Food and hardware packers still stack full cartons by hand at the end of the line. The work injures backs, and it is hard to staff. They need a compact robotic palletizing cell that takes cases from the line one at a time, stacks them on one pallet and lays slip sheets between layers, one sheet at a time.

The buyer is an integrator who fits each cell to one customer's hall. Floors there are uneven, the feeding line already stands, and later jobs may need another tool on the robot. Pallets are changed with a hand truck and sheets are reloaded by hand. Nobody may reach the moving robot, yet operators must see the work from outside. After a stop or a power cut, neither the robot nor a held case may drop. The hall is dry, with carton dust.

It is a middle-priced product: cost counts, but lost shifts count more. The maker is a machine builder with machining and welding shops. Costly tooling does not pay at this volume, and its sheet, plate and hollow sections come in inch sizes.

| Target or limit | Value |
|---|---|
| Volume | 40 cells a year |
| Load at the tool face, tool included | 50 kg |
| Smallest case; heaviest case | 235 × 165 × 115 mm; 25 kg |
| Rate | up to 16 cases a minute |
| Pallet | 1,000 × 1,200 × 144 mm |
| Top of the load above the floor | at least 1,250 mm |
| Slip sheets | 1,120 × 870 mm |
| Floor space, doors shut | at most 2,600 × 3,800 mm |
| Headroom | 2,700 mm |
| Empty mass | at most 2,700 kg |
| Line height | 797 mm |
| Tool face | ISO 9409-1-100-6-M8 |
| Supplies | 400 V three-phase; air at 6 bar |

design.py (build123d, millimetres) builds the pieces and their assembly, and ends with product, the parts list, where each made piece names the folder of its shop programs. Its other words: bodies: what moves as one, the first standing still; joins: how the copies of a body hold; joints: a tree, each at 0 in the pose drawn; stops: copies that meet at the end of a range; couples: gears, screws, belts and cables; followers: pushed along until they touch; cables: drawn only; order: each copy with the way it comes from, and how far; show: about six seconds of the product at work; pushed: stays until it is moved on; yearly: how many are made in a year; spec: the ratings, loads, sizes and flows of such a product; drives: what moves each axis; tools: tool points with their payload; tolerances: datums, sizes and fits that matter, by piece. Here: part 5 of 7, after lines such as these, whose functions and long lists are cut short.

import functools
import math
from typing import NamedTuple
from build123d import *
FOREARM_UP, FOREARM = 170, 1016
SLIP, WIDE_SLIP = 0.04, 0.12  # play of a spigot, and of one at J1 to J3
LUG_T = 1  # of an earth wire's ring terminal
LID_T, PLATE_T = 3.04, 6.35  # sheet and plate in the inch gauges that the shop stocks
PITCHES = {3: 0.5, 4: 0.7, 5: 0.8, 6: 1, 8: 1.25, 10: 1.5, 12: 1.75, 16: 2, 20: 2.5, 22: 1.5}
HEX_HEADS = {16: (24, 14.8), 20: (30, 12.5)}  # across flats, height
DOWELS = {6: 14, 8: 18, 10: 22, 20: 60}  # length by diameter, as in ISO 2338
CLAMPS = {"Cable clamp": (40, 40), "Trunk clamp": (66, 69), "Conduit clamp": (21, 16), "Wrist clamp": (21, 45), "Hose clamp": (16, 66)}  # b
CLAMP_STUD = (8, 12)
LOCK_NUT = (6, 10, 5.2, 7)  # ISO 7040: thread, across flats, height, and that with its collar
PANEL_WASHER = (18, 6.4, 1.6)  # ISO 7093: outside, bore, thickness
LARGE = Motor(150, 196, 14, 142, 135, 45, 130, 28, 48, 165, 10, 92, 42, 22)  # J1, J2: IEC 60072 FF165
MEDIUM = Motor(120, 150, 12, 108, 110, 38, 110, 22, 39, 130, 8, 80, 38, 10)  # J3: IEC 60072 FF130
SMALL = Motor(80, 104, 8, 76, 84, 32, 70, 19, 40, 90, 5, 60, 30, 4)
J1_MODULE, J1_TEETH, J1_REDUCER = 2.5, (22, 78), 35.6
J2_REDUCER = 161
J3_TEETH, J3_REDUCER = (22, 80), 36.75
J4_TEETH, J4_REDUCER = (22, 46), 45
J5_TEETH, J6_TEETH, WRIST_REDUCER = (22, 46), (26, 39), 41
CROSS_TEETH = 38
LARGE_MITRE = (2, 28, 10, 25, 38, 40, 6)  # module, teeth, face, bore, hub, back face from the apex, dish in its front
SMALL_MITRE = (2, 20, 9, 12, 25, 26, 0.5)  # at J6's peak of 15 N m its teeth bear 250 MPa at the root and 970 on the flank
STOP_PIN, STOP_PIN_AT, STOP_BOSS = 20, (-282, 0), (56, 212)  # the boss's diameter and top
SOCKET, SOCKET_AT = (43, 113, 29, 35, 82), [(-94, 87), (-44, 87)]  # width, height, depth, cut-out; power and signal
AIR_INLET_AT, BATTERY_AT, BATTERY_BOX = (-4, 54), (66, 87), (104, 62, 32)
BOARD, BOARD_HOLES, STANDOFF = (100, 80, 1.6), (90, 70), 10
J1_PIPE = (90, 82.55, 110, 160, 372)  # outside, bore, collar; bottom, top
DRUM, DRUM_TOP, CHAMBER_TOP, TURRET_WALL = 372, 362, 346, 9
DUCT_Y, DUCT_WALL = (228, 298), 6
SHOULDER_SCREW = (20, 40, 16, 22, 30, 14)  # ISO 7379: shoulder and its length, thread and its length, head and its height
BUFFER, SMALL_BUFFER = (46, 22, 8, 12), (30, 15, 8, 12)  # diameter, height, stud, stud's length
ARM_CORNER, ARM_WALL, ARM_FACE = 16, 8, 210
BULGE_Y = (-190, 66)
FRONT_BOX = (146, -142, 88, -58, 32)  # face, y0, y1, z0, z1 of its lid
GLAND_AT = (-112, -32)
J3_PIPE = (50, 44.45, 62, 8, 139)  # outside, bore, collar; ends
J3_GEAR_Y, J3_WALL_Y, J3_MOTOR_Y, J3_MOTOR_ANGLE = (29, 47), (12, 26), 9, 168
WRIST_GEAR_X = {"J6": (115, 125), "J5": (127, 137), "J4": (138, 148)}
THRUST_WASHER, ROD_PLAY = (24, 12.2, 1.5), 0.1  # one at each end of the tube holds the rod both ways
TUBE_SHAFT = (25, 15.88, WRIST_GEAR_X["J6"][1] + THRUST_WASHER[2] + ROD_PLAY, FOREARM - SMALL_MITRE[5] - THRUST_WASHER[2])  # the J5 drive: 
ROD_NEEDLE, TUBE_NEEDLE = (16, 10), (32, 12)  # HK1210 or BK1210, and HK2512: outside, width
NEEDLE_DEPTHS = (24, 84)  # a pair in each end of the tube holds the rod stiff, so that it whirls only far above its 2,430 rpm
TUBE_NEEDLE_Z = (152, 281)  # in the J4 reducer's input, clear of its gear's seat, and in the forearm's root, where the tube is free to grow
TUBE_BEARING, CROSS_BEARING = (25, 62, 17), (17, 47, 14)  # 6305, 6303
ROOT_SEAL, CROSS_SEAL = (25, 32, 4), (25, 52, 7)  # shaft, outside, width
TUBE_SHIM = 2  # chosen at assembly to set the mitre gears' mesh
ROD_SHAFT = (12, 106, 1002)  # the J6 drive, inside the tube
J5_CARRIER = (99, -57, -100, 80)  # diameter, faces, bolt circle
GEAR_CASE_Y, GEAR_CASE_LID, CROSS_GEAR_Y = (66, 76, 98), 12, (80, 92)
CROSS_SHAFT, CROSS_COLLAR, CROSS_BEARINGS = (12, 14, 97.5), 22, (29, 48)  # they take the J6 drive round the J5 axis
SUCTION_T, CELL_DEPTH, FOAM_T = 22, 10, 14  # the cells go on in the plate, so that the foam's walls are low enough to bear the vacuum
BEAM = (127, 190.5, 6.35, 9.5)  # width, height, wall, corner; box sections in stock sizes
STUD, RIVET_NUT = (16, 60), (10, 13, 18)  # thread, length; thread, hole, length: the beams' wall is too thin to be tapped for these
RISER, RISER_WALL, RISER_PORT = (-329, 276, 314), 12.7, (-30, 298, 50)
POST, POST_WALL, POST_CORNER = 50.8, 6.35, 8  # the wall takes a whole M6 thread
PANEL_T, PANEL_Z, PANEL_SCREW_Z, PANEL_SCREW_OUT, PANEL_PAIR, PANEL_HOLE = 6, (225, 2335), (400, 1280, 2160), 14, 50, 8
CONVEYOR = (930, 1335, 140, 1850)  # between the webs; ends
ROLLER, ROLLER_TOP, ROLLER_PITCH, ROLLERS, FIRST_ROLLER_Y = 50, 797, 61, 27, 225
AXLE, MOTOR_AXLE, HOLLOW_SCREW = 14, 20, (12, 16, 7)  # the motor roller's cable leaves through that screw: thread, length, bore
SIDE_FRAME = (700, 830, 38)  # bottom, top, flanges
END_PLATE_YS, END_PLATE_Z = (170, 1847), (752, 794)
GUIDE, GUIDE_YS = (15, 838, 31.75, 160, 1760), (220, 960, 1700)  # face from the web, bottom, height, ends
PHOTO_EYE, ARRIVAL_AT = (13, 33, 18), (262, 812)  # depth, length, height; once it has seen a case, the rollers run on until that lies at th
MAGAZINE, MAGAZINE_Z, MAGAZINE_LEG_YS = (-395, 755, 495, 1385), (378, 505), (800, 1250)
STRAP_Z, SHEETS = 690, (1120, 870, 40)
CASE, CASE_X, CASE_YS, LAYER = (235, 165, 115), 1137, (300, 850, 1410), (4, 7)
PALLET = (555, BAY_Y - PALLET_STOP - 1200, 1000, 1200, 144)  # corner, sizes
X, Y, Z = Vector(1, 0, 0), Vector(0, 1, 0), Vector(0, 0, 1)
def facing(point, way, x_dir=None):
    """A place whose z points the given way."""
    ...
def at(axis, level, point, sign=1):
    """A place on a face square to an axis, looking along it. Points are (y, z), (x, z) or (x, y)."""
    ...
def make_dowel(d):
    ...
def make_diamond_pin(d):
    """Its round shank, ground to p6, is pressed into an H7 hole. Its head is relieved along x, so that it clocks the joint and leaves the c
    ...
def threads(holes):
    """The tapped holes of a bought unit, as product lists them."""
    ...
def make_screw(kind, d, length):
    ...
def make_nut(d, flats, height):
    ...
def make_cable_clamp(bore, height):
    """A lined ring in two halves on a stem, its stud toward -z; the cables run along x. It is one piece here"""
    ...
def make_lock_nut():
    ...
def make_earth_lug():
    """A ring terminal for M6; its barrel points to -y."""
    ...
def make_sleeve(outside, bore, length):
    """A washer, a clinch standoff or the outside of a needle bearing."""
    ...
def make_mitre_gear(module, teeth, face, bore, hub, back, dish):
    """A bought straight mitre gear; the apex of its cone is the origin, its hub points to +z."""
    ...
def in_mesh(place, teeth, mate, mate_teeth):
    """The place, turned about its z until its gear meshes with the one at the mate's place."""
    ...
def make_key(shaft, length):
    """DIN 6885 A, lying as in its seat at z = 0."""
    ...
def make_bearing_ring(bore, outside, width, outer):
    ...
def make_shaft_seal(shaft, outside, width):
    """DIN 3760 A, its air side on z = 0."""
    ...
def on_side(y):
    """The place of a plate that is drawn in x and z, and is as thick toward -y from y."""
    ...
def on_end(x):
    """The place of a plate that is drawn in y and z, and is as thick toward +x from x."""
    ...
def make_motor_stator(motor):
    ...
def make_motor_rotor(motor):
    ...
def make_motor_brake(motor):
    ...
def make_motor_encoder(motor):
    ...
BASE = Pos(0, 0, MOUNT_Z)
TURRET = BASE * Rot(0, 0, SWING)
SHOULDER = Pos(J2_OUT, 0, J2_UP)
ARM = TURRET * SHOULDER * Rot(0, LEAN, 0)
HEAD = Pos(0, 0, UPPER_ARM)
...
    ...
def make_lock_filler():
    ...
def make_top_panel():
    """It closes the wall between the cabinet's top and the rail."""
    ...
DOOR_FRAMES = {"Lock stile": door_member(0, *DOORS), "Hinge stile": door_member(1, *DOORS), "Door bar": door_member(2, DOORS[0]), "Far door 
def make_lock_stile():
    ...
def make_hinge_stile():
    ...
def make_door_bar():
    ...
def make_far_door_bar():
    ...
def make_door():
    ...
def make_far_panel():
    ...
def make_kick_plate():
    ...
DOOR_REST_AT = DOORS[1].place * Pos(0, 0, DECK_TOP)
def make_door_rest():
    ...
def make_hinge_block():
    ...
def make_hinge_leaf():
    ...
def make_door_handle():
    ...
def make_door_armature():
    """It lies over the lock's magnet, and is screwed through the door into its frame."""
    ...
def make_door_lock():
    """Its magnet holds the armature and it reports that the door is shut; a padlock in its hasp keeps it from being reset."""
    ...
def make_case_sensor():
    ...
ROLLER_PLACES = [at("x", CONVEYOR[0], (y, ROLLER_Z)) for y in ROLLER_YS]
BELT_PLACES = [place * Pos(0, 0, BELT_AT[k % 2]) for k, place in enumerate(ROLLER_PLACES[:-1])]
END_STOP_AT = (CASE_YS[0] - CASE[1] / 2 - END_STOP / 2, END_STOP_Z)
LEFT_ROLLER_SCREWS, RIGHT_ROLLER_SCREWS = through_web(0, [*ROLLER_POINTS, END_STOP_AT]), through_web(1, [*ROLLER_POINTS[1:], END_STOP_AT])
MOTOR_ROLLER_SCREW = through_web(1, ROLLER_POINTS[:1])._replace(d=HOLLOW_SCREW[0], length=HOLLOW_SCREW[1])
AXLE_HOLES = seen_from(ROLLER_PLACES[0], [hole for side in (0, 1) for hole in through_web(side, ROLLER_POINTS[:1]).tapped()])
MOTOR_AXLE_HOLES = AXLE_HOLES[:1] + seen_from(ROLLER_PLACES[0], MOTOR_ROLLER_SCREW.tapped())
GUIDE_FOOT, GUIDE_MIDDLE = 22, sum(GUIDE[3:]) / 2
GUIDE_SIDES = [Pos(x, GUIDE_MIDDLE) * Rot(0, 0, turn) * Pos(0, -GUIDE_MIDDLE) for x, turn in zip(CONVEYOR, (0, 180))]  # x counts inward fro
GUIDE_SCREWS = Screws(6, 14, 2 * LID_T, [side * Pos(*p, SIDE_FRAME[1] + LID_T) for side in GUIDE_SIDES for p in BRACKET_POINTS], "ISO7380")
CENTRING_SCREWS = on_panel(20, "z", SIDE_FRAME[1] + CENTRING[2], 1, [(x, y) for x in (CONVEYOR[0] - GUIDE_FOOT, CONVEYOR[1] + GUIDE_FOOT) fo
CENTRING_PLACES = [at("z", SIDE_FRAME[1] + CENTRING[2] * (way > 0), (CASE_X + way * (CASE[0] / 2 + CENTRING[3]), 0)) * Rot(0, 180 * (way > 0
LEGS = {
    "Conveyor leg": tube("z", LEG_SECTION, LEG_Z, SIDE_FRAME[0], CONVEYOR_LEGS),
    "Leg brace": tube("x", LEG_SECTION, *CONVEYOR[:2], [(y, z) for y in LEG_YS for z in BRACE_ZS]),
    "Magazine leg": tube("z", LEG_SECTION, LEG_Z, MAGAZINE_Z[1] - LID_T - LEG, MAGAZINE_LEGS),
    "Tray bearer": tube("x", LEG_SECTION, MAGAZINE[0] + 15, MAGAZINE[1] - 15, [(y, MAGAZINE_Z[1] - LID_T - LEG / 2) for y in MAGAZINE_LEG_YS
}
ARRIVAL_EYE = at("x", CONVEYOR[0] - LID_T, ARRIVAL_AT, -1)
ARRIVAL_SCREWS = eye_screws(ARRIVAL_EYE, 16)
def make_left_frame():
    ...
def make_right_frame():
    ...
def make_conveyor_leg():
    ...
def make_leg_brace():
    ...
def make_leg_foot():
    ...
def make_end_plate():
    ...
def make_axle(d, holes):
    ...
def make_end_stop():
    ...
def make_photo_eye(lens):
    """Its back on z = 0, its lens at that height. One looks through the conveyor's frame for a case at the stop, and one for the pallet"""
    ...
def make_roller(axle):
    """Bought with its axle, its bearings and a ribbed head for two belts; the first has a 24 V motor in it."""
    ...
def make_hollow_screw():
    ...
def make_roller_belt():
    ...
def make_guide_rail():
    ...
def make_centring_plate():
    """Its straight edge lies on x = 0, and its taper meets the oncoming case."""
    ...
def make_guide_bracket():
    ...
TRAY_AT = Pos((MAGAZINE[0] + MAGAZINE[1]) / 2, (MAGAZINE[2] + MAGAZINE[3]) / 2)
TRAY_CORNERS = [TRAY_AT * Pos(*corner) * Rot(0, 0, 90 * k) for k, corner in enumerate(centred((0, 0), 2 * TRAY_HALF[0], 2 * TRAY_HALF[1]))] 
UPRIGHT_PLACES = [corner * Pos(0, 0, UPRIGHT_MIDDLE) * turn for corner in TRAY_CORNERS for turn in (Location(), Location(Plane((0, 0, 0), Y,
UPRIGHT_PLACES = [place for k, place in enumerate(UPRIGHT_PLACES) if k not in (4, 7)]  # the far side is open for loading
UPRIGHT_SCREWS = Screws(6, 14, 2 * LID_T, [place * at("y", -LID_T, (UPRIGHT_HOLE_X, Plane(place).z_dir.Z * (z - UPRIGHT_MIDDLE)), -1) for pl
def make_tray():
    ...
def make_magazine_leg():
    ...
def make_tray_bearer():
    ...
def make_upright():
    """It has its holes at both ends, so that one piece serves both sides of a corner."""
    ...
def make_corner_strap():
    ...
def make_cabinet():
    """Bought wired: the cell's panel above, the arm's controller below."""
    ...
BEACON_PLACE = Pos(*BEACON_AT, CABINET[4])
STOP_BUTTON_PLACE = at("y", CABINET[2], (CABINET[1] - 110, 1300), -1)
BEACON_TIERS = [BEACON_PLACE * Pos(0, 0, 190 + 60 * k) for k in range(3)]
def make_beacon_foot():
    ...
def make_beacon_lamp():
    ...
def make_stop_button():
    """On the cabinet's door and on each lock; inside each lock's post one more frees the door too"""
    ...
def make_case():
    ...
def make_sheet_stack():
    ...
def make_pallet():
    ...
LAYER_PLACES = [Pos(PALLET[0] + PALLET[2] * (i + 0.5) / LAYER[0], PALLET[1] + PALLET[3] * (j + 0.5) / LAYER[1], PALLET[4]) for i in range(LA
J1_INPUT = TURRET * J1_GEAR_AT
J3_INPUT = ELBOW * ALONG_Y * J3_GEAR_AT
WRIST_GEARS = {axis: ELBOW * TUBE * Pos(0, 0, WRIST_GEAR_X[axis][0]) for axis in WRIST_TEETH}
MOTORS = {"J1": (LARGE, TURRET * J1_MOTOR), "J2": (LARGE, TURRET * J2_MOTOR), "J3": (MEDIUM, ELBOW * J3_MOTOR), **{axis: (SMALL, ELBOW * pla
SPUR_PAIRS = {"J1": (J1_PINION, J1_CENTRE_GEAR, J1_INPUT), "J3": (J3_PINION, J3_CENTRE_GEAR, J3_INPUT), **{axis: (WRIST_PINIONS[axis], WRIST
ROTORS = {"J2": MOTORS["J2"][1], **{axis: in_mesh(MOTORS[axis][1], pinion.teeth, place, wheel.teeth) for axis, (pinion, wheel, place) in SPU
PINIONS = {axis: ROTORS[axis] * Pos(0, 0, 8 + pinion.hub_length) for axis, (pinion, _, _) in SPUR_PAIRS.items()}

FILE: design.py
PINION_SCREWS = {f"{axis} pinion screw": pinion.set_screw().on(PINIONS[axis]) for axis, (pinion, _, _) in SPUR_PAIRS.items() if pinion.screwed}
SHAFT_END = ELBOW * TUBE * Pos(0, 0, FOREARM) * Rot(180, 0, 0)
J5_INPUT = in_mesh(WRIST * facing((0, 0, 0), -Y), LARGE_MITRE[1], SHAFT_END, LARGE_MITRE[1])
UPPER_CROSS = in_mesh(WRIST * ALONG_Y, SMALL_MITRE[1], SHAFT_END, SMALL_MITRE[1])
LOWER_CROSS = in_mesh(HAND * Pos(CROSS_OFFSET, 0, 0) * ALONG_Y, CROSS_TEETH, UPPER_CROSS, CROSS_TEETH)
J6_INPUT = in_mesh(HAND * Pos(CROSS_OFFSET, 0, 0) * ALONG_X, SMALL_MITRE[1], LOWER_CROSS, SMALL_MITRE[1])
CROSSES = [UPPER_CROSS, LOWER_CROSS]
FOREARM_AT, J5_AT, J6_AT = ELBOW * TUBE, WRIST * ALONG_Y, HAND * ALONG_X
PINNED = {  # the piece that each set of pins is pressed into
    "Base": [J1_CARRIER_DOWEL.on(BASE), J1_STOP_PIN.on(BASE)],
    "Turret": [J1_CASE_DOWEL.on(TURRET), J2_CASE_DOWEL.on(TURRET * SHOULDER)],
    "Upper arm": [J2_CARRIER_DOWEL.on(ARM), J3_CARRIER_DOWEL.on(ARM)],
    "Elbow housing": [J3_CASE_DOWEL.on(ELBOW), J4_CASE_DOWEL.on(FOREARM_AT)],
    "Forearm": [J4_CARRIER_DOWEL.on(FOREARM_AT), WRIST_DOWELS.on(FOREARM_AT)],
    "Wrist housing": [J5_CARRIER_DOWEL.on(J5_AT)],
    "Swing housing": [J5_CASE_DOWEL.on(HAND * ALONG_Y), J6_CASE_DOWEL.on(J6_AT)],
    "Tool flange": [J6_CARRIER_DOWEL.on(TOOL_DOWN), TOOL_DOWEL.on(TOOL_DOWN)],
    "Riser top": [LOCATING_PINS.on(BASE)],
}
PIN_SIZES = {"Small dowel": 6, "Dowel": 8, "Wrist dowel": 10, "Stop pin": 20}
PINS = {name: [(holder, place * Pos(0, 0, -pins.sunk())) for holder, sets in PINNED.items() for pins in sets if pins.d == d for place in pins.places] for name, d in PIN_SIZES.items()}


def on_connector_plate(point):
    return BASE * at("x", PLATE_X, point, -1)


def washers_under(*fixings):
    return [place * Pos(0, 0, -PANEL_WASHER[2]) for fixing in fixings for place in fixing.places]


def lug_under(screw, barrel):
    seat = Plane(screw.places[0] * Pos(0, 0, -LUG_T))
    return Location(Plane(seat.origin, seat.z_dir.cross(barrel), seat.z_dir))


def nuts_under(fixing):
    return [place * Pos(0, 0, -fixing.grip) * Rot(180, 0, 0) for place in fixing.places]


PLACES = {
    "Large motor": [MOTORS[axis][1] for axis in ("J1", "J2")],
    "Large rotor": [ROTORS[axis] for axis in ("J1", "J2")],
    "Small motor": [MOTORS[axis][1] for axis in WRIST_TEETH],
    "Small rotor": [ROTORS[axis] for axis in WRIST_TEETH],
    "Socket": [on_connector_plate(point) for point in SOCKET_AT],
    "Standoff": [BASE * at("x", PLATE_X, point) for point in STANDOFF_POINTS],
    "Foot washer": [BASE * place * Pos(0, 0, -3) for place in FOOT_SCREWS.places],
    "Cable clamp": [TURRET * TURRET_CLAMP_AT, *[ARM * place for place in ARM_CLAMPS]],
    "Earth lug": [BASE * lug_under(BASE_EARTH_SCREW, -Z), lug_under(SKID_EARTH_SCREW, -Z), TURRET * lug_under(TURRET_EARTH_SCREW, -Z), ARM * lug_under(ARM_EARTH_SCREW, -Z), ELBOW * lug_under(ELBOW_EARTH_SCREW, -X)],
    "Plug": [on_connector_plate(point) for point in SOCKET_AT],
    "Buffer": [TURRET * place for place in BUFFERS],
    "Small buffer": [ELBOW * place for place in J3_BUFFERS],
    "Trunk clamp": [BASE * TRUNK_CLAMP_AT],
    "Conduit clamp": [FOREARM_AT * CONDUIT_CLAMP_AT],
    "Wrist clamp": [HAND * WRIST_CLAMP_AT],
    "Hose clamp": [TOOL_DOWN * HOSE_CLAMP_PLACE],
    **{name: [place for _, place in pins] for name, pins in PINS.items()},
    "Tube bearing": [*[FOREARM_AT * Pos(0, 0, z) for z in TUBE_BEARING_Z], J5_AT * Pos(0, 0, J5_CARRIER[1])],
    "Cross bearing": [cross * Pos(0, 0, z) for cross in CROSSES for z in CROSS_BEARINGS],
    "Needle bearing": [FOREARM_AT * Pos(0, 0, z) for depth in NEEDLE_DEPTHS[::-1] for z in (TUBE_SHAFT[2] + depth - ROD_NEEDLE[1], TUBE_SHAFT[3] - depth)],
    "Tube needle bearing": [FOREARM_AT * Pos(0, 0, z) for z in TUBE_NEEDLE_Z],
    "Thrust washer": [FOREARM_AT * Pos(0, 0, z) for z in (WRIST_GEAR_X["J6"][1], TUBE_SHAFT[3])],
    "Tube key": [FOREARM_AT * Pos(0, 0, cut.place.position.Z) for cut in DRIVE_TUBE_CUTS] + [J5_INPUT * Pos(0, 0, FOREARM - MITRE_KEY_Z["J5"])],
    "Small key": [FOREARM_AT * Pos(0, 0, cut.place.position.Z) for cut in DRIVE_ROD_CUTS] + [cross * Pos(0, 0, z) for cross in CROSSES for z in CROSS_KEY_Z],
    "Large mitre gear": [SHAFT_END, J5_INPUT],
    "Small mitre gear": [SHAFT_END, *CROSSES, J6_INPUT],
    "Cross shaft": CROSSES,
    "Cross shim": CROSSES,
    "Cross gear": [cross * Pos(0, 0, CROSS_GEAR_Y[0]) for cross in CROSSES],
    "Pillar": [TOOL_DOWN * Pos(*point) for point in PILLAR_POINTS],
    **{name: item.places for name, item in {**BEAMS, **POSTS, **RAILS, **LEGS, **DOOR_FRAMES}.items()},
    "Beam cap": BEAM_ENDS,
    "Stud": [Pos(*point, DECK_Z) for point in STUD_POINTS],
    "Stud washer": [Pos(*point, RISER_Z[0]) for point in STUD_POINTS],
    "Stud nut": [Pos(*point, RISER_Z[0] + 3) for point in STUD_POINTS],
    "Riser side": [on_side(y) for y in (RISER_WALL - RISER[2], RISER[2])],
    "Rivet nut": [Pos(*point, DECK_Z) for point in RIVET_NUT_POINTS],
    "Cable bush": BUSH_PLACES + at_doors(LOCK_BUSH),
    "Guide nut": nuts_under(GUIDE_SCREWS),
    "Upright nut": nuts_under(UPRIGHT_SCREWS),
    "Hatch nut": nuts_under(HATCH_SCREWS),
    "Centring nut": nuts_under(CENTRING_SCREWS),
    "Post foot": [Pos(x, y, DECK_Z) * Rot(0, 0, turn) for x, y, turn in SIDE_POSTS],
    "Corner foot": [Pos(x, y, DECK_Z) * Rot(0, 0, turn) for x, y, turn in CORNER_POSTS],
    "Post cap": [Pos(*point, POST_Z[1]) for point in POST_POINTS],
    "Rail plug": RAIL_ENDS,
    "Panel washer": washers_under(REAR_PANEL_SCREWS, RIGHT_PANEL_SCREWS, FAR_PANEL_SCREWS, TOP_PANEL_SCREWS),
    "Door washer": washers_under(DOOR_SCREWS),
    "Hatch washer": washers_under(HATCH_SCREWS) + [place * Pos(0, 0, -PANEL_WASHER[2]) for place in nuts_under(HATCH_SCREWS)],
    "Centring washer": washers_under(CENTRING_SCREWS),
    **{name: at_doors(Location()) for name in ("Door lock", "Door armature", "Door handle")},
    "Stop button": [STOP_BUTTON_PLACE, *at_doors(LOCK_BUTTON)],
    "Escape button": at_doors(ESCAPE_BUTTON),
    "Wide panel": [on_end(REAR_X - WALL_OUT), on_end(RIGHT_X + POST / 2)],
    "Narrow panel": [on_end(REAR_X - WALL_OUT), on_end(RIGHT_X + POST / 2)],
    **{name: [door.place * place for door in DOORS for place in door.hinges()] for name in ("Hinge block", "Hinge leaf")},
    "Leg foot": [Pos(x, y, DECK_TOP) * Rot(0, 0, -90 if x == LEG_XS[1] else 90) for x, y in CONVEYOR_LEGS + MAGAZINE_LEGS],
    "End plate": [on_side(y) for y in END_PLATE_YS],
    **{name: ROLLER_PLACES[1:] for name in ("Roller", "Roller axle")},
    "Roller belt": BELT_PLACES,
    "Guide bracket": [side * Pos(-GUIDE_FOOT, y, SIDE_FRAME[1]) for side in GUIDE_SIDES for y in GUIDE_YS],
    "Guide rail": [side * on_end(GUIDE[0] - PLATE_T) for side in GUIDE_SIDES],
    "Centring plate": CENTRING_PLACES,
    "Upright": UPRIGHT_PLACES,
    "Corner strap": [corner * Pos(0, 0, STRAP_Z) for corner in TRAY_CORNERS[:2]],
    "Case": [Pos(CASE_X, y, ROLLER_TOP) for y in CASE_YS] + LAYER_PLACES,
}
FIXINGS = {
    "Foot bolt": FOOT_SCREWS.on(BASE),
    "Connector plate screw": CONNECTOR_PLATE_SCREWS.on(BASE),
    "Base earth screw": BASE_EARTH_SCREW.on(BASE),
    "Skid earth screw": SKID_EARTH_SCREW,
    "Turret earth screw": TURRET_EARTH_SCREW.on(TURRET),
    "Arm earth screw": ARM_EARTH_SCREW.on(ARM),
    "Elbow earth screw": ELBOW_EARTH_SCREW.on(ELBOW),
    "Socket screw": SOCKET_SCREWS.on(BASE),
    "Battery box screw": BATTERY_SCREWS.on(BASE),
    "Board screw": BOARD_SCREWS.on(BASE),
    "J1 carrier screw": J1_CARRIER_SCREWS.on(BASE),
    "J1 gear screw": J1_GEAR_SCREWS.on(TURRET),
    **PINION_SCREWS,
    "J1 case screw": J1_CASE_SCREWS.on(TURRET),
    "Turret screw": TURRET_SCREWS.on(TURRET),
    "Turret grease plug": TURRET_PLUGS.on(TURRET),
    "Elbow grease plug": ELBOW_PLUGS.on(ELBOW),
    "Wrist grease plug": WRIST_PLUGS.on(WRIST),
    "Swing grease plug": SWING_PLUGS.on(HAND),
    "Cap grease plug": CAP_PLUGS.on(HAND * ALONG_Y),
    "J1 motor screw": J1_MOTOR_SCREWS.on(TURRET),
    "J2 motor screw": J2_MOTOR_SCREWS.on(TURRET),
    "J2 case screw": J2_CASE_SCREWS.on(TURRET * SHOULDER),
    "Shoulder cover screw": SHOULDER_SCREWS.on(TURRET),
    "Duct screw": DUCT_SCREWS.on(TURRET),
    "Duct lid screw": DUCT_LID_SCREWS.on(TURRET),
    "J2 carrier screw": J2_CARRIER_SCREWS.on(ARM),
    "J3 carrier screw": J3_CARRIER_SCREWS.on(ARM),
    "Hub lid screw": HUB_LID_SCREWS.on(ARM),
    "Head lid screw": HEAD_LID_SCREWS.on(ARM),
    "J3 gear screw": J3_GEAR_SCREWS.on(ELBOW * ALONG_Y),
    "J3 case screw": J3_CASE_SCREWS.on(ELBOW),
    "J3 motor screw": J3_MOTOR_SCREWS.on(ELBOW),
    "Wrist motor screw": WRIST_MOTOR_SCREWS.on(ELBOW),
    "Elbow cover screw": ELBOW_COVER_SCREWS.on(ELBOW),
    "Side lid screw": SIDE_LID_SCREWS.on(ELBOW),
    "Front lid screw": FRONT_LID_SCREWS.on(ELBOW),
    "Valve plate screw": VALVE_PLATE_SCREWS.on(ELBOW),
    "Valve screw": VALVE_SCREWS.on(ELBOW),
    "J4 case screw": J4_CASE_SCREWS.on(FOREARM_AT),
    "Forearm screw": FOREARM_SCREWS.on(FOREARM_AT),
    "Bracket screw": BRACKET_SCREWS.on(FOREARM_AT),
    "Wrist screw": WRIST_SCREWS.on(FOREARM_AT),
    "J5 carrier screw": J5_CARRIER_SCREWS.on(J5_AT),
    "J5 case screw": J5_CASE_SCREWS.on(HAND * ALONG_Y),
    "Gear lid screw": GEAR_LID_SCREWS.on(HAND),
    "Grease plug": GREASE_PLUG.on(HAND),
    "J6 case screw": J6_CASE_SCREWS.on(J6_AT),
    "Tool flange screw": TOOL_FLANGE_SCREWS.on(TOOL_DOWN),
    "Adapter screw": ADAPTER_SCREWS.on(TOOL_DOWN),
    "Pillar screw": PILLAR_SCREWS.on(TOOL_DOWN),
    "Gripper screw": GRIPPER_SCREWS.on(TOOL_DOWN),
    "Suction plate screw": SUCTION_SCREWS.on(TOOL_DOWN),
    "Ejector screw": EJECTOR_SCREWS.on(TOOL_DOWN),
    "Deck screw": DECK_SCREWS,
    "Cabinet screw": CABINET_SCREWS,
    "Post foot screw": POST_FOOT_SCREWS,
    "Conveyor foot screw": CONVEYOR_FOOT_SCREWS,
    "Magazine foot screw": MAGAZINE_FOOT_SCREWS,
    "Left roller screw": LEFT_ROLLER_SCREWS,
    "Right roller screw": RIGHT_ROLLER_SCREWS,
    "Arrival sensor screw": ARRIVAL_SCREWS,
    "Guide screw": GUIDE_SCREWS,
    "Upright screw": UPRIGHT_SCREWS,
    "Rail screw": RAIL_SCREWS,
    "Rear panel screw": REAR_PANEL_SCREWS,
    "Right panel screw": RIGHT_PANEL_SCREWS,
    "Far panel screw": FAR_PANEL_SCREWS,
    "Top panel screw": TOP_PANEL_SCREWS,
    "Hinge post screw": HINGE_POST_SCREWS,
    "Hinge door screw": HINGE_DOOR_SCREWS,
    "Door screw": DOOR_SCREWS,
    "Handle screw": on_doors(HANDLE_SCREWS),
    "Kick plate screw": KICK_SCREWS.on(DOORS[0].place),
    "Lock screw": on_doors(LOCK_SCREWS),
    "Door rest screw": DOOR_REST_SCREWS,
    "Hatch screw": HATCH_SCREWS,
    "Filler screw": FILLER_SCREWS,
    "Centring screw": CENTRING_SCREWS,
    "Pallet sensor screw": PALLET_SENSOR_SCREWS,
    "Sensor screw": SENSOR_SCREWS,
}


def each(piece, name):
    return [place * piece for place in PLACES[name]]


def fitted(name):
    fixing = FIXINGS[name]
    return [place * make_screw(fixing.kind, fixing.d, fixing.length) for place in fixing.places]


if __name__ == "__main__":
    assembly = Compound(
        children=[
            BASE * make_base(),  # Base-1

            BASE * make_j1_cable_pipe(),  # J1 cable pipe-1
            BASE * on_end(PLATE_X) * make_connector_plate(),  # Connector plate-1
            *each(make_socket(), "Socket"),  # Socket
            *each(make_plug(), "Plug"),  # Plug
            *each(make_earth_lug(), "Earth lug"),  # Earth lug
            *each(make_cable_clamp(*CLAMPS["Trunk clamp"]), "Trunk clamp"),  # Trunk clamp
            *each(make_cable_clamp(*CLAMPS["Cable clamp"]), "Cable clamp"),  # Cable clamp
            *each(make_cable_clamp(*CLAMPS["Conduit clamp"]), "Conduit clamp"),  # Conduit clamp
            *each(make_cable_clamp(*CLAMPS["Wrist clamp"]), "Wrist clamp"),  # Wrist clamp
            *each(make_cable_clamp(*CLAMPS["Hose clamp"]), "Hose clamp"),  # Hose clamp
            *each(make_diamond_pin(PIN_SIZES["Small dowel"]), "Small dowel"),  # Small dowel
            *each(make_diamond_pin(PIN_SIZES["Dowel"]), "Dowel"),  # Dowel
            *each(make_diamond_pin(PIN_SIZES["Wrist dowel"]), "Wrist dowel"),  # Wrist dowel
            *each(make_dowel(PIN_SIZES["Stop pin"]), "Stop pin"),  # Stop pin
            on_connector_plate(BATTERY_AT) * make_battery_box(),  # Battery box-1
            on_connector_plate(AIR_INLET_AT) * make_bulkhead_fitting(14, 17, 18, 8),  # Air inlet-1
            BASE * at("x", REAR_FACE, AIR_INLET_AT) * make_nut(14, 17, 4),  # Air inlet nut-1
            *each(make_sleeve(4.2, 3, STANDOFF), "Standoff"),  # Standoff
            BASE * at("x", PLATE_X + STANDOFF, BATTERY_AT) * make_encoder_board(),  # Encoder board-1
            *each(make_sleeve(37, 21, 3), "Foot washer"),  # Foot washer
            TURRET * make_j1_reducer_case(),  # J1 reducer case-1
            BASE * make_j1_reducer_carrier(),  # J1 reducer carrier-1
            TURRET * make_j1_reducer_input(),  # J1 reducer input-1
            J1_INPUT * make_j1_centre_gear(),  # J1 centre gear-1
            PINIONS["J1"] * make_j1_pinion(),  # J1 pinion-1
            TURRET * at("z", CHAMBER_TOP + 12, (0, 0), -1) * make_shaft_seal(J1_PIPE[0], 110, 12),  # J1 seal-1
            TURRET * make_turret(),  # Turret-1
            TURRET * SEAM.location * make_shoulder_cover(),  # Shoulder cover-1
            TURRET * make_cable_duct(),  # Cable duct-1
            TURRET * on_side(DUCT_Y[0]) * make_duct_lid(),  # Duct lid-1
            TURRET * SHOULDER * ALONG_Y * make_duct_sleeve(),  # Duct sleeve-1
            TURRET * STOPPER_AT * make_j1_stopper(),  # J1 stopper-1
            TURRET * PIVOT_AT * make_shoulder_screw(),  # Stopper screw-1
            *each(make_buffer(*BUFFER), "Buffer"),  # Buffer
            *each(make_buffer(*SMALL_BUFFER), "Small buffer"),  # Small buffer
            TURRET * J1_NIPPLE * make_grease_nipple(),  # Grease nipple-1
            *each(make_motor_stator(LARGE), "Large motor"),  # Large stator
            *each(make_motor_rotor(LARGE), "Large rotor"),  # Large rotor
            *each(make_motor_brake(LARGE), "Large motor"),  # Large brake
            *each(make_motor_encoder(LARGE), "Large motor"),  # Large encoder
            TURRET * SHOULDER * ALONG_Y * make_j2_reducer_case(),  # J2 reducer case-1
            ARM * ALONG_Y * make_j2_reducer_carrier(),  # J2 reducer carrier-1
            ROTORS["J2"] * make_j2_reducer_input(),  # J2 reducer input-1
            ARM * make_upper_arm(),  # Upper arm-1
            ARM * on_side(ARM_FACE + LID_T) * make_hub_lid(),  # Hub lid-1
            ARM * on_side(ARM_FACE + LID_T) * make_head_lid(),  # Head lid-1
            ARM * HEAD * ALONG_Y * make_j3_cable_pipe(),  # J3 cable pipe-1
            ELBOW * ALONG_Y * make_j3_reducer_case(),  # J3 reducer case-1
            ARM * HEAD * ALONG_Y * make_j3_reducer_carrier(),  # J3 reducer carrier-1
            ELBOW * ALONG_Y * make_j3_reducer_input(),  # J3 reducer input-1
            J3_INPUT * make_j3_centre_gear(),  # J3 centre gear-1
            PINIONS["J3"] * make_j3_pinion(),  # J3 pinion-1
            ELBOW * at("y", J3_WALL_Y[1] - 9, (0, 0)) * make_shaft_seal(J3_PIPE[0], 72, 8),  # J3 seal-1
            MOTORS["J3"][1] * make_motor_stator(MEDIUM),  # Medium stator-1
            ROTORS["J3"] * make_motor_rotor(MEDIUM),  # Medium rotor-1
            MOTORS["J3"][1] * make_motor_brake(MEDIUM),  # Medium brake-1
            MOTORS["J3"][1] * make_motor_encoder(MEDIUM),  # Medium encoder-1
            ELBOW * make_elbow_housing(),  # Elbow housing-1
            ELBOW * ELBOW_PLANE.location * make_elbow_cover(),  # Elbow cover-1
            ELBOW * on_side(BULGE_Y[0]) * make_side_lid(),  # Side lid-1
            ELBOW * on_end(FRONT_BOX[0]) * make_front_lid(),  # Front lid-1
            ELBOW * at("x", FRONT_BOX[0] + LID_T, GLAND_AT) * make_bulkhead_fitting(20, 27, 20, 15),  # Conduit fitting-1
            ELBOW * at("x", FRONT_BOX[0], GLAND_AT, -1) * make_nut(20, 24, 5),  # Conduit fitting nut-1
            ELBOW * on_side(VALVE_Y) * make_valve_plate(),  # Valve plate-1
            ELBOW * make_valve(),  # Valve-1
            *each(make_motor_stator(SMALL), "Small motor"),  # Small stator
            *each(make_motor_rotor(SMALL), "Small rotor"),  # Small rotor
            *each(make_motor_brake(SMALL), "Small motor"),  # Small brake
            *each(make_motor_encoder(SMALL), "Small motor"),  # Small encoder
            PINIONS["J4"] * make_j4_pinion(),  # J4 pinion-1
            PINIONS["J5"] * make_j5_pinion(),  # J5 pinion-1
            PINIONS["J6"] * make_j6_pinion(),  # J6 pinion-1
            WRIST_GEARS["J4"] * make_j4_gear(),  # J4 gear-1
            WRIST_GEARS["J5"] * make_j5_gear(),  # J5 gear-1
            WRIST_GEARS["J6"] * make_j6_gear(),  # J6 gear-1
            FOREARM_AT * make_j4_reducer_case(),  # J4 reducer case-1
            FOREARM_AT * make_j4_reducer_carrier(),  # J4 reducer carrier-1
            FOREARM_AT * make_j4_reducer_input(),  # J4 reducer input-1
            FOREARM_AT * make_forearm(),  # Forearm-1
            FOREARM_AT * BRACKET_AT * make_conduit_bracket(),  # Conduit bracket-1
            FOREARM_AT * BRACKET_AT * BRACKET_EYE * make_cable_bush(LID_T),  # Conduit bush-1
            FOREARM_AT * make_j5_drive_tube(),  # J5 drive tube-1
            FOREARM_AT * make_j6_drive_rod(),  # J6 drive rod-1
            ELBOW * ROD_BEARING_AT * make_end_bearing(),  # End bearing-1
            *each(make_bearing_ring(*TUBE_BEARING, True), "Tube bearing"),  # Tube bearing outer
            *each(make_bearing_ring(*TUBE_BEARING, False), "Tube bearing"),  # Tube bearing inner
            *each(make_bearing_ring(*CROSS_BEARING, True), "Cross bearing"),  # Cross bearing outer
            *each(make_bearing_ring(*CROSS_BEARING, False), "Cross bearing"),  # Cross bearing inner
            *each(make_sleeve(ROD_NEEDLE[0], ROD_SHAFT[0] + SLIP, ROD_NEEDLE[1]), "Needle bearing"),  # Needle bearing
            *each(make_sleeve(TUBE_NEEDLE[0], TUBE_SHAFT[0] + SLIP, TUBE_NEEDLE[1]), "Tube needle bearing"),  # Tube needle bearing
            FOREARM_AT * make_tube_spacer(),  # Tube spacer-1
            FOREARM_AT * Pos(0, 0, FOREARM - LARGE_MITRE[5] - TUBE_SHIM) * make_sleeve(35, TUBE_SHAFT[0] + SLIP, TUBE_SHIM),  # Tube shim-1
            *each(make_sleeve(*THRUST_WASHER), "Thrust washer"),  # Thrust washer
            FOREARM_AT * at("z", ROOT_SEAL_Z, (0, 0), -1) * make_shaft_seal(*ROOT_SEAL),  # Root seal-1
            HAND * at("y", GEAR_CASE_Y[1] - CROSS_SEAL[2], (0, 0)) * make_shaft_seal(*CROSS_SEAL),  # Cross seal-1
            *each(make_key(TUBE_SHAFT[0], 10), "Tube key"),  # Tube key
            *each(make_key(ROD_SHAFT[0], 10), "Small key"),  # Small key
            *each(make_mitre_gear(*LARGE_MITRE), "Large mitre gear"),  # Large mitre gear
            *each(make_mitre_gear(*SMALL_MITRE), "Small mitre gear"),  # Small mitre gear
            WRIST * make_wrist_housing(),  # Wrist housing-1
            HAND * ALONG_Y * make_j5_reducer_case(),  # J5 reducer case-1
            J5_AT * make_j5_reducer_carrier(),  # J5 reducer carrier-1
            J5_INPUT * make_j5_reducer_input(),  # J5 reducer input-1
            HAND * ALONG_Y * make_j5_cap(),  # J5 cap-1
            HAND * make_swing_housing(),  # Swing housing-1
            HAND * make_gear_lid(),  # Gear lid-1
            *each(make_cross_shaft(), "Cross shaft"),  # Cross shaft
            *each(make_cross_shim(), "Cross shim"),  # Cross shim
            *each(make_cross_gear(), "Cross gear"),  # Cross gear
            J6_AT * make_j6_reducer_case(),  # J6 reducer case-1
            TOOL_DOWN * make_j6_reducer_carrier(),  # J6 reducer carrier-1
            J6_INPUT * make_j6_reducer_input(),  # J6 reducer input-1
            TOOL_DOWN * make_tool_flange(),  # Tool flange-1
            TOOL_DOWN * make_adapter(),  # Adapter-1
            *each(make_pillar(), "Pillar"),  # Pillar
            TOOL_DOWN * make_gripper_disc(),  # Gripper disc-1
            TOOL_DOWN * make_gripper_body(),  # Gripper body-1
            TOOL_DOWN * Pos(0, 0, PLATE_Z) * make_suction_plate(),  # Suction plate-1
            TOOL_DOWN * Pos(0, 0, PLATE_Z + SUCTION_T) * make_foam_pad(),  # Foam pad-1
            TOOL_DOWN * make_ejector(),  # Ejector-1
            *each(make_rear_beam(), "Rear beam"),  # Rear beam
            *each(make_right_beam(), "Right beam"),  # Right beam
            *each(make_far_beam(), "Far beam"),  # Far beam
            *each(make_inner_beam(), "Inner beam"),  # Inner beam
            *each(make_near_beam(), "Near beam"),  # Near beam
            *each(make_riser_beam(), "Riser beam"),  # Riser beam
            *each(make_platform_beam(), "Platform beam"),  # Platform beam
            *each(make_conveyor_bearer(), "Conveyor bearer"),  # Conveyor bearer
            *each(make_magazine_bearer(), "Magazine bearer"),  # Magazine bearer
            *each(make_left_pallet_guide(), "Left pallet guide"),  # Left pallet guide
            *each(make_right_pallet_guide(), "Right pallet guide"),  # Right pallet guide
            *each(make_pallet_stop(), "Pallet stop"),  # Pallet stop
            PALLET_EYE * make_photo_eye(PHOTO_EYE[0]),  # Pallet sensor-1
            *each(make_beam_cap(), "Beam cap"),  # Beam cap
            Pos(0, 0, DECK_Z) * make_cabinet_deck(),  # Cabinet deck-1
            Pos(0, 0, DECK_Z) * make_magazine_deck(),  # Magazine deck-1
            Pos(0, 0, DECK_Z) * make_conveyor_deck(),  # Conveyor deck-1
            *each(make_stud(), "Stud"),  # Stud
            *each(make_rivet_nut(), "Rivet nut"),  # Rivet nut
            *each(make_lock_nut(), "Guide nut"),  # Guide nut
            *each(make_lock_nut(), "Upright nut"),  # Upright nut
            *each(make_lock_nut(), "Hatch nut"),  # Hatch nut
            *each(make_lock_nut(), "Centring nut"),  # Centring nut
            *each(make_cable_bush(BEAM[2]), "Cable bush"),  # Cable bush
            *each(make_sleeve(30, 17, 3), "Stud washer"),  # Stud washer
            *each(make_sleeve(*PANEL_WASHER), "Panel washer"),  # Panel washer
            *each(make_sleeve(*PANEL_WASHER), "Door washer"),  # Door washer
            *each(make_sleeve(*PANEL_WASHER), "Hatch washer"),  # Hatch washer
            *each(make_sleeve(*PANEL_WASHER), "Centring washer"),  # Centring washer
            *each(make_nut(STUD[0], *HEX_HEADS[STUD[0]]), "Stud nut"),  # Stud nut
            Pos(0, 0, DECK_Z) * make_riser_plate(),  # Riser plate-1
            *each(make_riser_side(), "Riser side"),  # Riser side
            on_end(RISER[1] - RISER_WALL) * make_riser_end(),  # Riser end-1
            on_end(RISER[0]) * make_riser_back(),  # Riser back-1
            Pos(0, 0, RISER_Z[1]) * make_riser_top(),  # Riser top-1
            *each(make_post_foot(), "Post foot"),  # Post foot
            *each(make_corner_foot(), "Corner foot"),  # Corner foot
            *each(make_side_post(), "Side post"),  # Side post
            *each(make_corner_post(), "Corner post"),  # Corner post
            *each(make_end_post(), "End post"),  # End post
            *each(make_hinge_post(), "Hinge post"),  # Hinge post
            *each(make_lock_post(), "Lock post"),  # Lock post
            *each(make_sensor_post(), "Sensor post"),  # Sensor post
            *each(make_post_cap(), "Post cap"),  # Post cap
            *each(make_long_rail(), "Long rail"),  # Long rail
            *each(make_far_rail(), "Far rail"),  # Far rail
            *each(make_door_rail(), "Door rail"),  # Door rail
            *each(make_rail_plug(), "Rail plug"),  # Rail plug
            on_end(REAR_X - WALL_OUT) * make_cabinet_panel(),  # Cabinet panel-1
            on_end(RIGHT_X + POST / 2) * make_bay_panel(),  # Bay panel-1
            *each(make_wide_panel(), "Wide panel"),  # Wide panel
            *each(make_narrow_panel(), "Narrow panel"),  # Narrow panel
            on_side(FAR_Y + WALL_OUT) * make_infeed_panel(),  # Infeed panel-1
            on_end(REAR_X - WALL_OUT - PANEL_T) * make_hatch_cover(),  # Hatch cover-1
            on_side(FRONT_Y) * make_end_filler(),  # End filler-1
            on_side(FRONT_Y) * make_lock_filler(),  # Lock filler-1
            on_side(FRONT_Y) * make_top_panel(),  # Top panel-1
            DOORS[0].place * on_side(FACE_Y) * make_door(),  # Door-1
            DOORS[1].place * on_side(FACE_Y) * make_far_panel(),  # Far panel-1
            DOORS[0].place * on_side(FACE_Y - PANEL_T) * make_kick_plate(),  # Kick plate-1
            DOOR_REST_AT * make_door_rest(),  # Door rest-1
            *each(make_lock_stile(), "Lock stile"),  # Lock stile
            *each(make_hinge_stile(), "Hinge stile"),  # Hinge stile
            *each(make_door_bar(), "Door bar"),  # Door bar
            *each(make_far_door_bar(), "Far door bar"),  # Far door bar
            *each(make_hinge_block(), "Hinge block"),  # Hinge block
            *each(make_hinge_leaf(), "Hinge leaf"),  # Hinge leaf
            *each(make_door_handle(), "Door handle"),  # Door handle
            *each(make_door_lock(), "Door lock"),  # Door lock
            *each(make_door_armature(), "Door armature"),  # Door armature
            *each(make_stop_button(), "Escape button"),  # Escape button
            ARRIVAL_EYE * make_photo_eye(0),  # Arrival sensor-1
            Location() * make_case_sensor(),  # Case sensor-1
            *each(make_leg_foot(), "Leg foot"),  # Leg foot
            *each(make_conveyor_leg(), "Conveyor leg"),  # Conveyor leg
            *each(make_leg_brace(), "Leg brace"),  # Leg brace
            Location() * make_left_frame(),  # Left frame-1
            Location() * make_right_frame(),  # Right frame-1
            *each(make_end_plate(), "End plate"),  # End plate
            at("x", CONVEYOR[0], END_STOP_AT) * make_end_stop(),  # End stop-1
            ROLLER_PLACES[0] * make_roller(MOTOR_AXLE),  # Motor roller-1
            ROLLER_PLACES[0] * make_axle(MOTOR_AXLE, MOTOR_AXLE_HOLES),  # Motor roller axle-1
            MOTOR_ROLLER_SCREW.places[0] * make_hollow_screw(),  # Motor roller screw-1
            *each(make_roller(AXLE), "Roller"),  # Roller
            *each(make_axle(AXLE, AXLE_HOLES), "Roller axle"),  # Roller axle
            *each(make_roller_belt(), "Roller belt"),  # Roller belt
            *each(make_guide_bracket(), "Guide bracket"),  # Guide bracket
            *each(make_guide_rail(), "Guide rail"),  # Guide rail
            *each(make_centring_plate(), "Centring plate"),  # Centring plate
            TRAY_AT * make_tray(),  # Tray-1
            *each(make_magazine_leg(), "Magazine leg"),  # Magazine leg
            *each(make_tray_bearer(), "Tray bearer"),  # Tray bearer
            *each(make_upright(), "Upright"),  # Upright
            *each(make_corner_strap(), "Corner strap"),  # Corner strap
            Location() * make_cabinet(),  # Cabinet-1
            BEACON_PLACE * make_beacon_foot(),  # Beacon foot-1
            BEACON_TIERS[0] * make_beacon_lamp(),  # Green lamp-1
            BEACON_TIERS[1] * make_beacon_lamp(),  # Amber lamp-1
            BEACON_TIERS[2] * make_beacon_lamp(),  # Red lamp-1
            *each(make_stop_button(), "Stop button"),  # Stop button
            TRAY_AT * Pos(0, 0, MAGAZINE_Z[1]) * make_sheet_stack(),  # Sheet stack-1
            Pos(*PALLET[:2]) * make_pallet(),  # Pallet-1
            *each(make_case(), "Case"),  # Case
            *fitted("Foot bolt"),  # Foot bolt
            *fitted("Connector plate screw"),  # Connector plate screw
            *fitted("Base earth screw"),  # Base earth screw
            *fitted("Skid earth screw"),  # Skid earth screw
            *fitted("Turret earth screw"),  # Turret earth screw
            *fitted("Arm earth screw"),  # Arm earth screw
            *fitted("Elbow earth screw"),  # Elbow earth screw
            *fitted("Socket screw"),  # Socket screw
            *fitted("Battery box screw"),  # Battery box screw
            *fitted("Board screw"),  # Board screw
            *fitted("J1 carrier screw"),  # J1 carrier screw
            *fitted("J1 gear screw"),  # J1 gear screw
            *fitted("J1 pinion screw"),  # J1 pinion screw
            *fitted("J3 pinion screw"),  # J3 pinion screw
            *fitted("J1 case screw"),  # J1 case screw
            *fitted("Turret screw"),  # Turret screw
            *fitted("Turret grease plug"),  # Turret grease plug
            *fitted("Elbow grease plug"),  # Elbow grease plug
            *fitted("Wrist grease plug"),  # Wrist grease plug
            *fitted("Swing grease plug"),  # Swing grease plug
            *fitted("Cap grease plug"),  # Cap grease plug
            *fitted("J1 motor screw"),  # J1 motor screw
            *fitted("J2 motor screw"),  # J2 motor screw
            *fitted("J2 case screw"),  # J2 case screw
            *fitted("Shoulder cover screw"),  # Shoulder cover screw
            *fitted("Duct screw"),  # Duct screw
            *fitted("Duct lid screw"),  # Duct lid screw
            *fitted("J2 carrier screw"),  # J2 carrier screw
            *fitted("J3 carrier screw"),  # J3 carrier screw
            *fitted("Hub lid screw"),  # Hub lid screw
            *fitted("Head lid screw"),  # Head lid screw
            *fitted("J3 gear screw"),  # J3 gear screw
            *fitted("J3 case screw"),  # J3 case screw
            *fitted("J3 motor screw"),  # J3 motor screw
            *fitted("Wrist motor screw"),  # Wrist motor screw
            *fitted("Elbow cover screw"),  # Elbow cover screw
            *fitted("Side lid screw"),  # Side lid screw
            *fitted("Front lid screw"),  # Front lid screw
            *fitted("Valve plate screw"),  # Valve plate screw
            *fitted("Valve screw"),  # Valve screw
            *fitted("J4 case screw"),  # J4 case screw
            *fitted("Forearm screw"),  # Forearm screw
            *fitted("Bracket screw"),  # Bracket screw
            *fitted("Wrist screw"),  # Wrist screw
            *fitted("J5 carrier screw"),  # J5 carrier screw
            *fitted("J5 case screw"),  # J5 case screw
            *fitted("Gear lid screw"),  # Gear lid screw
            *fitted("Grease plug"),  # Grease plug
            *fitted("J6 case screw"),  # J6 case screw
            *fitted("Tool flange screw"),  # Tool flange screw
            *fitted("Adapter screw"),  # Adapter screw
            *fitted("Pillar screw"),  # Pillar screw
            *fitted("Gripper screw"),  # Gripper screw
            *fitted("Suction plate screw"),  # Suction plate screw
            *fitted("Ejector screw"),  # Ejector screw
            *fitted("Deck screw"),  # Deck screw
            *fitted("Cabinet screw"),  # Cabinet screw
            *fitted("Post foot screw"),  # Post foot screw
            *fitted("Conveyor foot screw"),  # Conveyor foot screw
            *fitted("Magazine foot screw"),  # Magazine foot screw
            *fitted("Left roller screw"),  # Left roller screw
            *fitted("Right roller screw"),  # Right roller screw
            *fitted("Arrival sensor screw"),  # Arrival sensor screw
            *fitted("Guide screw"),  # Guide screw
            *fitted("Upright screw"),  # Upright screw
            *fitted("Rail screw"),  # Rail screw
            *fitted("Rear panel screw"),  # Rear panel screw
            *fitted("Right panel screw"),  # Right panel screw
            *fitted("Far panel screw"),  # Far panel screw
            *fitted("Top panel screw"),  # Top panel screw
            *fitted("Hinge post screw"),  # Hinge post screw
            *fitted("Hinge door screw"),  # Hinge door screw
            *fitted("Handle screw"),  # Handle screw
            *fitted("Kick plate screw"),  # Kick plate screw
            *fitted("Lock screw"),  # Lock screw
            *fitted("Door screw"),  # Door screw
            *fitted("Door rest screw"),  # Door rest screw
            *fitted("Hatch screw"),  # Hatch screw
            *fitted("Filler screw"),  # Filler screw
            *fitted("Centring screw"),  # Centring screw
            *fitted("Pallet sensor screw"),  # Pallet sensor screw
            *fitted("Sensor screw"),  # Sensor screw
        ]
    )


# ================================================================ the product
YELLOW, BLACK, RED, GREY = "#f2d21c paint", "#141414 paint", "#c4101e paint", "#d4d6d6 paint"
STEEL, GEAR_STEEL, LIGHT, CAST_LIGHT, DUCTILE = "mild steel S235", "case-hardening steel 16MnCr5", "aluminium 6061-T6", "aluminium A356", "ductile iron"
MADE = [
    ("cast iron", BLACK, ["Base"]),
    (DUCTILE, YELLOW, ["Turret", "Upper arm", "Wrist housing", "Swing housing"]),
    (CAST_LIGHT, YELLOW, ["Shoulder cover", "Cable duct", "Elbow housing", "Elbow cover", "Forearm", "Gear lid"]),
    (STEEL, YELLOW, ["Duct lid", "Duct sleeve", "Hub lid", "Head lid", "Front lid", "Valve plate", "J1 stopper", "Conduit bracket"]),
    (LIGHT, YELLOW, ["Side lid"]),
    (GEAR_STEEL, "bright steel", ["J1 centre gear", "J1 pinion", "J3 centre gear", "J3 pinion", "J4 pinion", "J5 pinion", "J6 pinion", "J4 gear", "J5 gear", "J6 gear", "Cross gear"]),
    ("steel C45", "bright steel", ["J1 cable pipe", "J3 cable pipe", "J5 drive tube", "Tube spacer", "Cross shaft"]),
    ("hardened shaft steel", "bright steel", ["J6 drive rod"]),
    ("steel C45", "blackened steel", ["Tool flange"]),
    (LIGHT, BLACK, ["J5 cap"]),
    (LIGHT, "aluminium", ["Adapter", "Pillar", "Gripper disc", "Gripper body"]),
    (LIGHT, "black anodised aluminium", ["Suction plate"]),
    ("foam", "black rubber", ["Foam pad"]),
    ("FR4", "green plastic", ["Encoder board"]),
    ("aluminium 5052-H32", "aluminium", ["Cabinet deck", "Magazine deck", "Conveyor deck"]),
    (STEEL, BLACK, [*BEAMS, *LEGS, "Connector plate", "Beam cap", "Riser plate", "Riser side", "Riser end", "Riser back", "Riser top", "Kick plate", "Leg foot", "Left frame", "Right frame", "End plate", "Guide bracket", "Guide rail", "Tray", "Upright", "Corner strap", "Door rest"]),
    (STEEL, "zinc steel", ["End stop"]),
    (STEEL, GREY, [*DOOR_FRAMES, "End filler", "Lock filler"]),
    ("acetal (POM)", "white plastic", ["Centring plate"]),
    (STEEL, RED, [*POSTS, *RAILS, "Post foot", "Corner foot", "Post cap"]),
    ("PC", "clear", ["Cabinet panel", "Bay panel", "Wide panel", "Narrow panel", "Far panel", "Infeed panel", "Top panel", "Door", "Hatch cover"]),
]


def bought(name, material, finish, grams, holes=(), **more):
    tapped = threads(holes)
    return {"bought": name, "material": material, "finish": finish, "grams": grams, **({"threads": tapped} if tapped else {}), **more}


def thread(male, d, pitch, a, b):
    return [{"male": male, "d": d, "pitch": pitch, "from": [0, 0, a], "to": [0, 0, b]}]


def servo_motor(size, name, grams):
    parts = {"stator": ("black paint", 0.55), "rotor": ("bright steel", 0.25), "brake": ("black paint", 0.17), "encoder": ("#c4101e plastic", 0.03)}
    return {f"{size} {part}": bought(f"AC servo motor {name}, 400 V, with 24 V brake, absolute encoder, shaft seal and pilot O-ring", "steel", finish, round(grams * share)) for part, (finish, share) in parts.items()}


def reducer(axis, name, grams, case=(), carrier=(), input_gear=()):
    parts = {"case": ("blackened steel", case), "carrier": ("blackened steel", carrier), "input": ("bright steel", input_gear)}
    return {f"{axis} reducer {part}": bought(f"cycloidal reducer {name}, with main bearings, oil seal and O-rings", "steel", finish, mass, holes) for (part, (finish, holes)), mass in zip(parts.items(), grams)}


def ball_bearing(size, name, grams):
    return {f"{size} bearing {part}": bought(name, "bearing steel 100Cr6", "bright steel", round(grams * share)) for part, share in (("outer", 0.7), ("inner", 0.3))}


BEACON = "signal tower 70 mm, 24 V, three LED tiers"
DOOR_HANDLE = "guard door handle with fixed lever and coded armature"
MOTOR_ROLLER, IDLE_ROLLER = "motor roller 50 x 405, 24 V 50 W, 0.4 m/s, ribbed head", "conveyor roller 50 x 405, ribbed head, axle tapped M8"
CONNECTOR = "rectangular connector, size 16 B, 40 poles and earth, 500 V 16 A, keyed, with panel housing, locking lever and hood"
# These screws clamp too little metal to keep their preload by stretch, so they are bought with a dry patch of thread lock
PATCHED = ["Connector plate screw", "Duct lid screw", "Hub lid screw", "Head lid screw", "Front lid screw", "Valve plate screw", "Bracket screw", "Adapter screw", "Pillar screw"]
PATCHED += ["Deck screw", "Left roller screw", "Right roller screw", "Rail screw", "Filler screw"]
BOUGHT = {
    **servo_motor("Large", f"4.5 kW, {LARGE.newton_metres} N m at standstill, 5000 rpm", 18000),
    **servo_motor("Medium", f"2.5 kW, {MEDIUM.newton_metres} N m at standstill, 4000 rpm", 9500),
    **servo_motor("Small", f"1 kW, {SMALL.newton_metres} N m at standstill, 4000 rpm", 3600),
    **reducer("J1", f"hollow, 3140 N m, ratio {J1_REDUCER}", (34000, 42000, 3000), J1_CASE_HOLES, J1_CARRIER_HOLES, J1_INPUT_HOLES),

    **reducer("J2", f"3140 N m, ratio {J2_REDUCER}", (9400, 29600, 1000), J2_CASE_HOLES, J2_CARRIER_HOLES),
    **reducer("J3", f"hollow, 1100 N m, ratio {J3_REDUCER}", (3600, 9000, 880), (), J3_CARRIER_HOLES, J3_INPUT_HOLES),
    **reducer("J4", f"hollow, 400 N m, ratio {J4_REDUCER}", (3600, 6100, 690), (), J4_CARRIER_HOLES),
    **reducer("J5", f"400 N m, ratio {WRIST_REDUCER}", (2200, 2200, 280)),
    **reducer("J6", f"245 N m, ratio {WRIST_REDUCER}", (1790, 2700, 90), (), J6_CARRIER_HOLES),
    **ball_bearing("Tube", "ball bearing 6305-2RS C3, 25 x 62 x 17", 230),
    **ball_bearing("Cross", "ball bearing 6303-2RS C3, 17 x 47 x 14", 115),
    "End bearing": bought("drawn cup needle bearing BK1210 with a closed end, 12 x 16 x 10", "bearing steel 100Cr6", "bright steel", 5.2),
    "Needle bearing": bought("drawn cup needle bearing HK1210, 12 x 16 x 10", "bearing steel 100Cr6", "bright steel", 4.6),
    "Tube needle bearing": bought("drawn cup needle bearing HK2512, 25 x 32 x 12", "bearing steel 100Cr6", "bright steel", 21),
    "Tube shim": bought("shim ring DIN 988, 25 x 35 x 2", "steel", "bright steel", 7.4),
    "Cross shim": bought("pack of shim rings DIN 988, 12 x 18 x 3", "steel", "bright steel", 3.3),
    "Thrust washer": bought("thrust washer 12 x 24 x 1.5, bronze with PTFE", "phosphor bronze", "brass", 3.8),
    "J1 seal": bought("rotary shaft seal 90 x 110 x 12, type A, nbr", "rubber", "black rubber", 55),
    "J3 seal": bought("rotary shaft seal 50 x 72 x 8, type A, nbr", "rubber", "black rubber", 28),
    "Root seal": bought("rotary shaft seal 25 x 32 x 4, type A, nbr", "rubber", "black rubber", 2),
    "Cross seal": bought("rotary shaft seal 25 x 52 x 7, type A, nbr", "rubber", "black rubber", 20),
    "Tube key": bought("feather key 8 x 5 x 10, round ends", "steel C45", "bright steel", 2.6),
    "Small key": bought("feather key 4 x 4 x 10, round ends", "steel C45", "bright steel", 1.1),
    "Large mitre gear": bought("mitre gear, module 2, 28 teeth, hardened, bore 25 with keyway", "steel C45", "bright steel", 160),
    "Small mitre gear": bought("mitre gear, module 2, 20 teeth, case hardened, bore 12 with keyway", GEAR_STEEL, "bright steel", 65),
    **{name: bought(f"rubber bump stop {d} x {height}, stud M{stud}", "rubber", "black rubber", grams, threads=thread(True, stud, PITCHES[stud], 0, -length)) for name, (d, height, stud, length), grams in (("Buffer", BUFFER, 55), ("Small buffer", SMALL_BUFFER, 22))},
    "Stopper screw": bought("shoulder screw 20 x 40, M16, ISO 7379, 12.9", "alloy steel 42CrMo4", "blackened steel", 200, threads=thread(True, SHOULDER_SCREW[2], PITCHES[SHOULDER_SCREW[2]], 0, -SHOULDER_SCREW[3])),
    "Grease nipple": bought("grease nipple M6, DIN 71412 A, straight", "zinc steel", "zinc steel", 3.1, threads=thread(True, 6, 1, 0, -5.5)),
    "Socket": bought(CONNECTOR, "aluminium A380", "black paint", 230),
    "Plug": bought(CONNECTOR, "aluminium A380", "black paint", 310),
    "Earth lug": bought("ring terminal M6, 4 to 10 mm2", "copper", "nickel", 3),
    **{name: bought(f"rubber-lined cable clamp {bore}, with stud M8", "zinc steel", "zinc steel", 2 * bore, threads=thread(True, 8, PITCHES[8], 0, -CLAMP_STUD[1])) for name, (bore, _) in CLAMPS.items()},
    "Cable bush": bought("snap-in cable bush 25, bore 22", "PA6", "black plastic", 2),
    "Conduit bush": bought("snap-in sliding bush 25, bore 22, for sheet", "acetal (POM)", "black plastic", 2),
    "Battery box": bought("battery box with four C cells, 6 V", "ABS", "black plastic", 330),
    "Air inlet": bought("bulkhead push-in fitting M14 x 1, hose 8, with locknut", "brass", "nickel", 22, threads=thread(True, 14, 1, 0, -10)),
    "Air inlet nut": bought("bulkhead push-in fitting M14 x 1, hose 8, with locknut", "brass", "nickel", 3, threads=thread(False, 14, 1, 0, 4)),
    "Conduit fitting": bought("conduit fitting M20 x 1.5, size 17, with locknut", "PA6", "black plastic", 10, threads=thread(True, 20, 1.5, 0, -10)),
    "Conduit fitting nut": bought("conduit fitting M20 x 1.5, size 17, with locknut", "PA6", "black plastic", 2, threads=thread(False, 20, 1.5, 0, 5)),
    "Valve": bought("pneumatic solenoid valve 2 x 3/2, suction normally open, blow-off normally shut, 24 V 2 W", "aluminium", "black plastic", 210),
    "Ejector": bought("vacuum ejector 6 bar, 120 l/min, -0.85 bar, with face seal, blow-off inlet and vacuum switch 24 V", "aluminium", "black plastic", 110),
    "Standoff": {"bought": f"STANDOFF M3x{STANDOFF}"},
    **{name: bought(f"diamond locating pin {d} x {DOWELS[d]}, straight, shank p6, hardened and ground", "bearing steel 100Cr6", "bright steel", grams) for (name, d), grams in zip(PIN_SIZES.items(), (2.5, 5.7, 11))},
    "Stop pin": bought(f"dowel pin {STOP_PIN} x {DOWELS[STOP_PIN]}, straight, p6, hardened and ground", "bearing steel 100Cr6", "bright steel", 146),
    "Foot washer": {"bought": "ISO7089 M20"},
    "Stud": bought(f"weld-on threaded stud M{STUD[0]} x {STUD[1]} with a plain end, DIN 525", STEEL, "blackened steel", 95, threads=thread(True, STUD[0], PITCHES[STUD[0]], STUD[1], 10)),
    "Rivet nut": bought("blind rivet nut M10, knurled, small head, for a hole of 13", "zinc steel", "zinc steel", 8, threads=thread(False, 10, PITCHES[10], -BEAM[2], -RIVET_NUT[2])),
    **{name: {"bought": f"ISO7040 M{LOCK_NUT[0]}"} for name in ("Guide nut", "Upright nut", "Hatch nut", "Centring nut")},
    "Stud washer": {"bought": "ISO7089 M16", "finish": "blackened steel"},
    "Stud nut": {"bought": "ISO4032 M16", "finish": "blackened steel"},
    **{name: bought("large or penny washer ISO7093 M6, 18 x 1.6, zinc steel", "mild steel", "zinc steel", 2.8) for name in ("Panel washer", "Door washer", "Hatch washer", "Centring washer")},
    "Rail plug": bought("tube end plug for 50.8 x 63.5", "HDPE", "#c4101e plastic", 20),
    "Hinge block": bought("guard door hinge 100 x 70, 40 kg a pair", "zinc", "grey paint", 190),
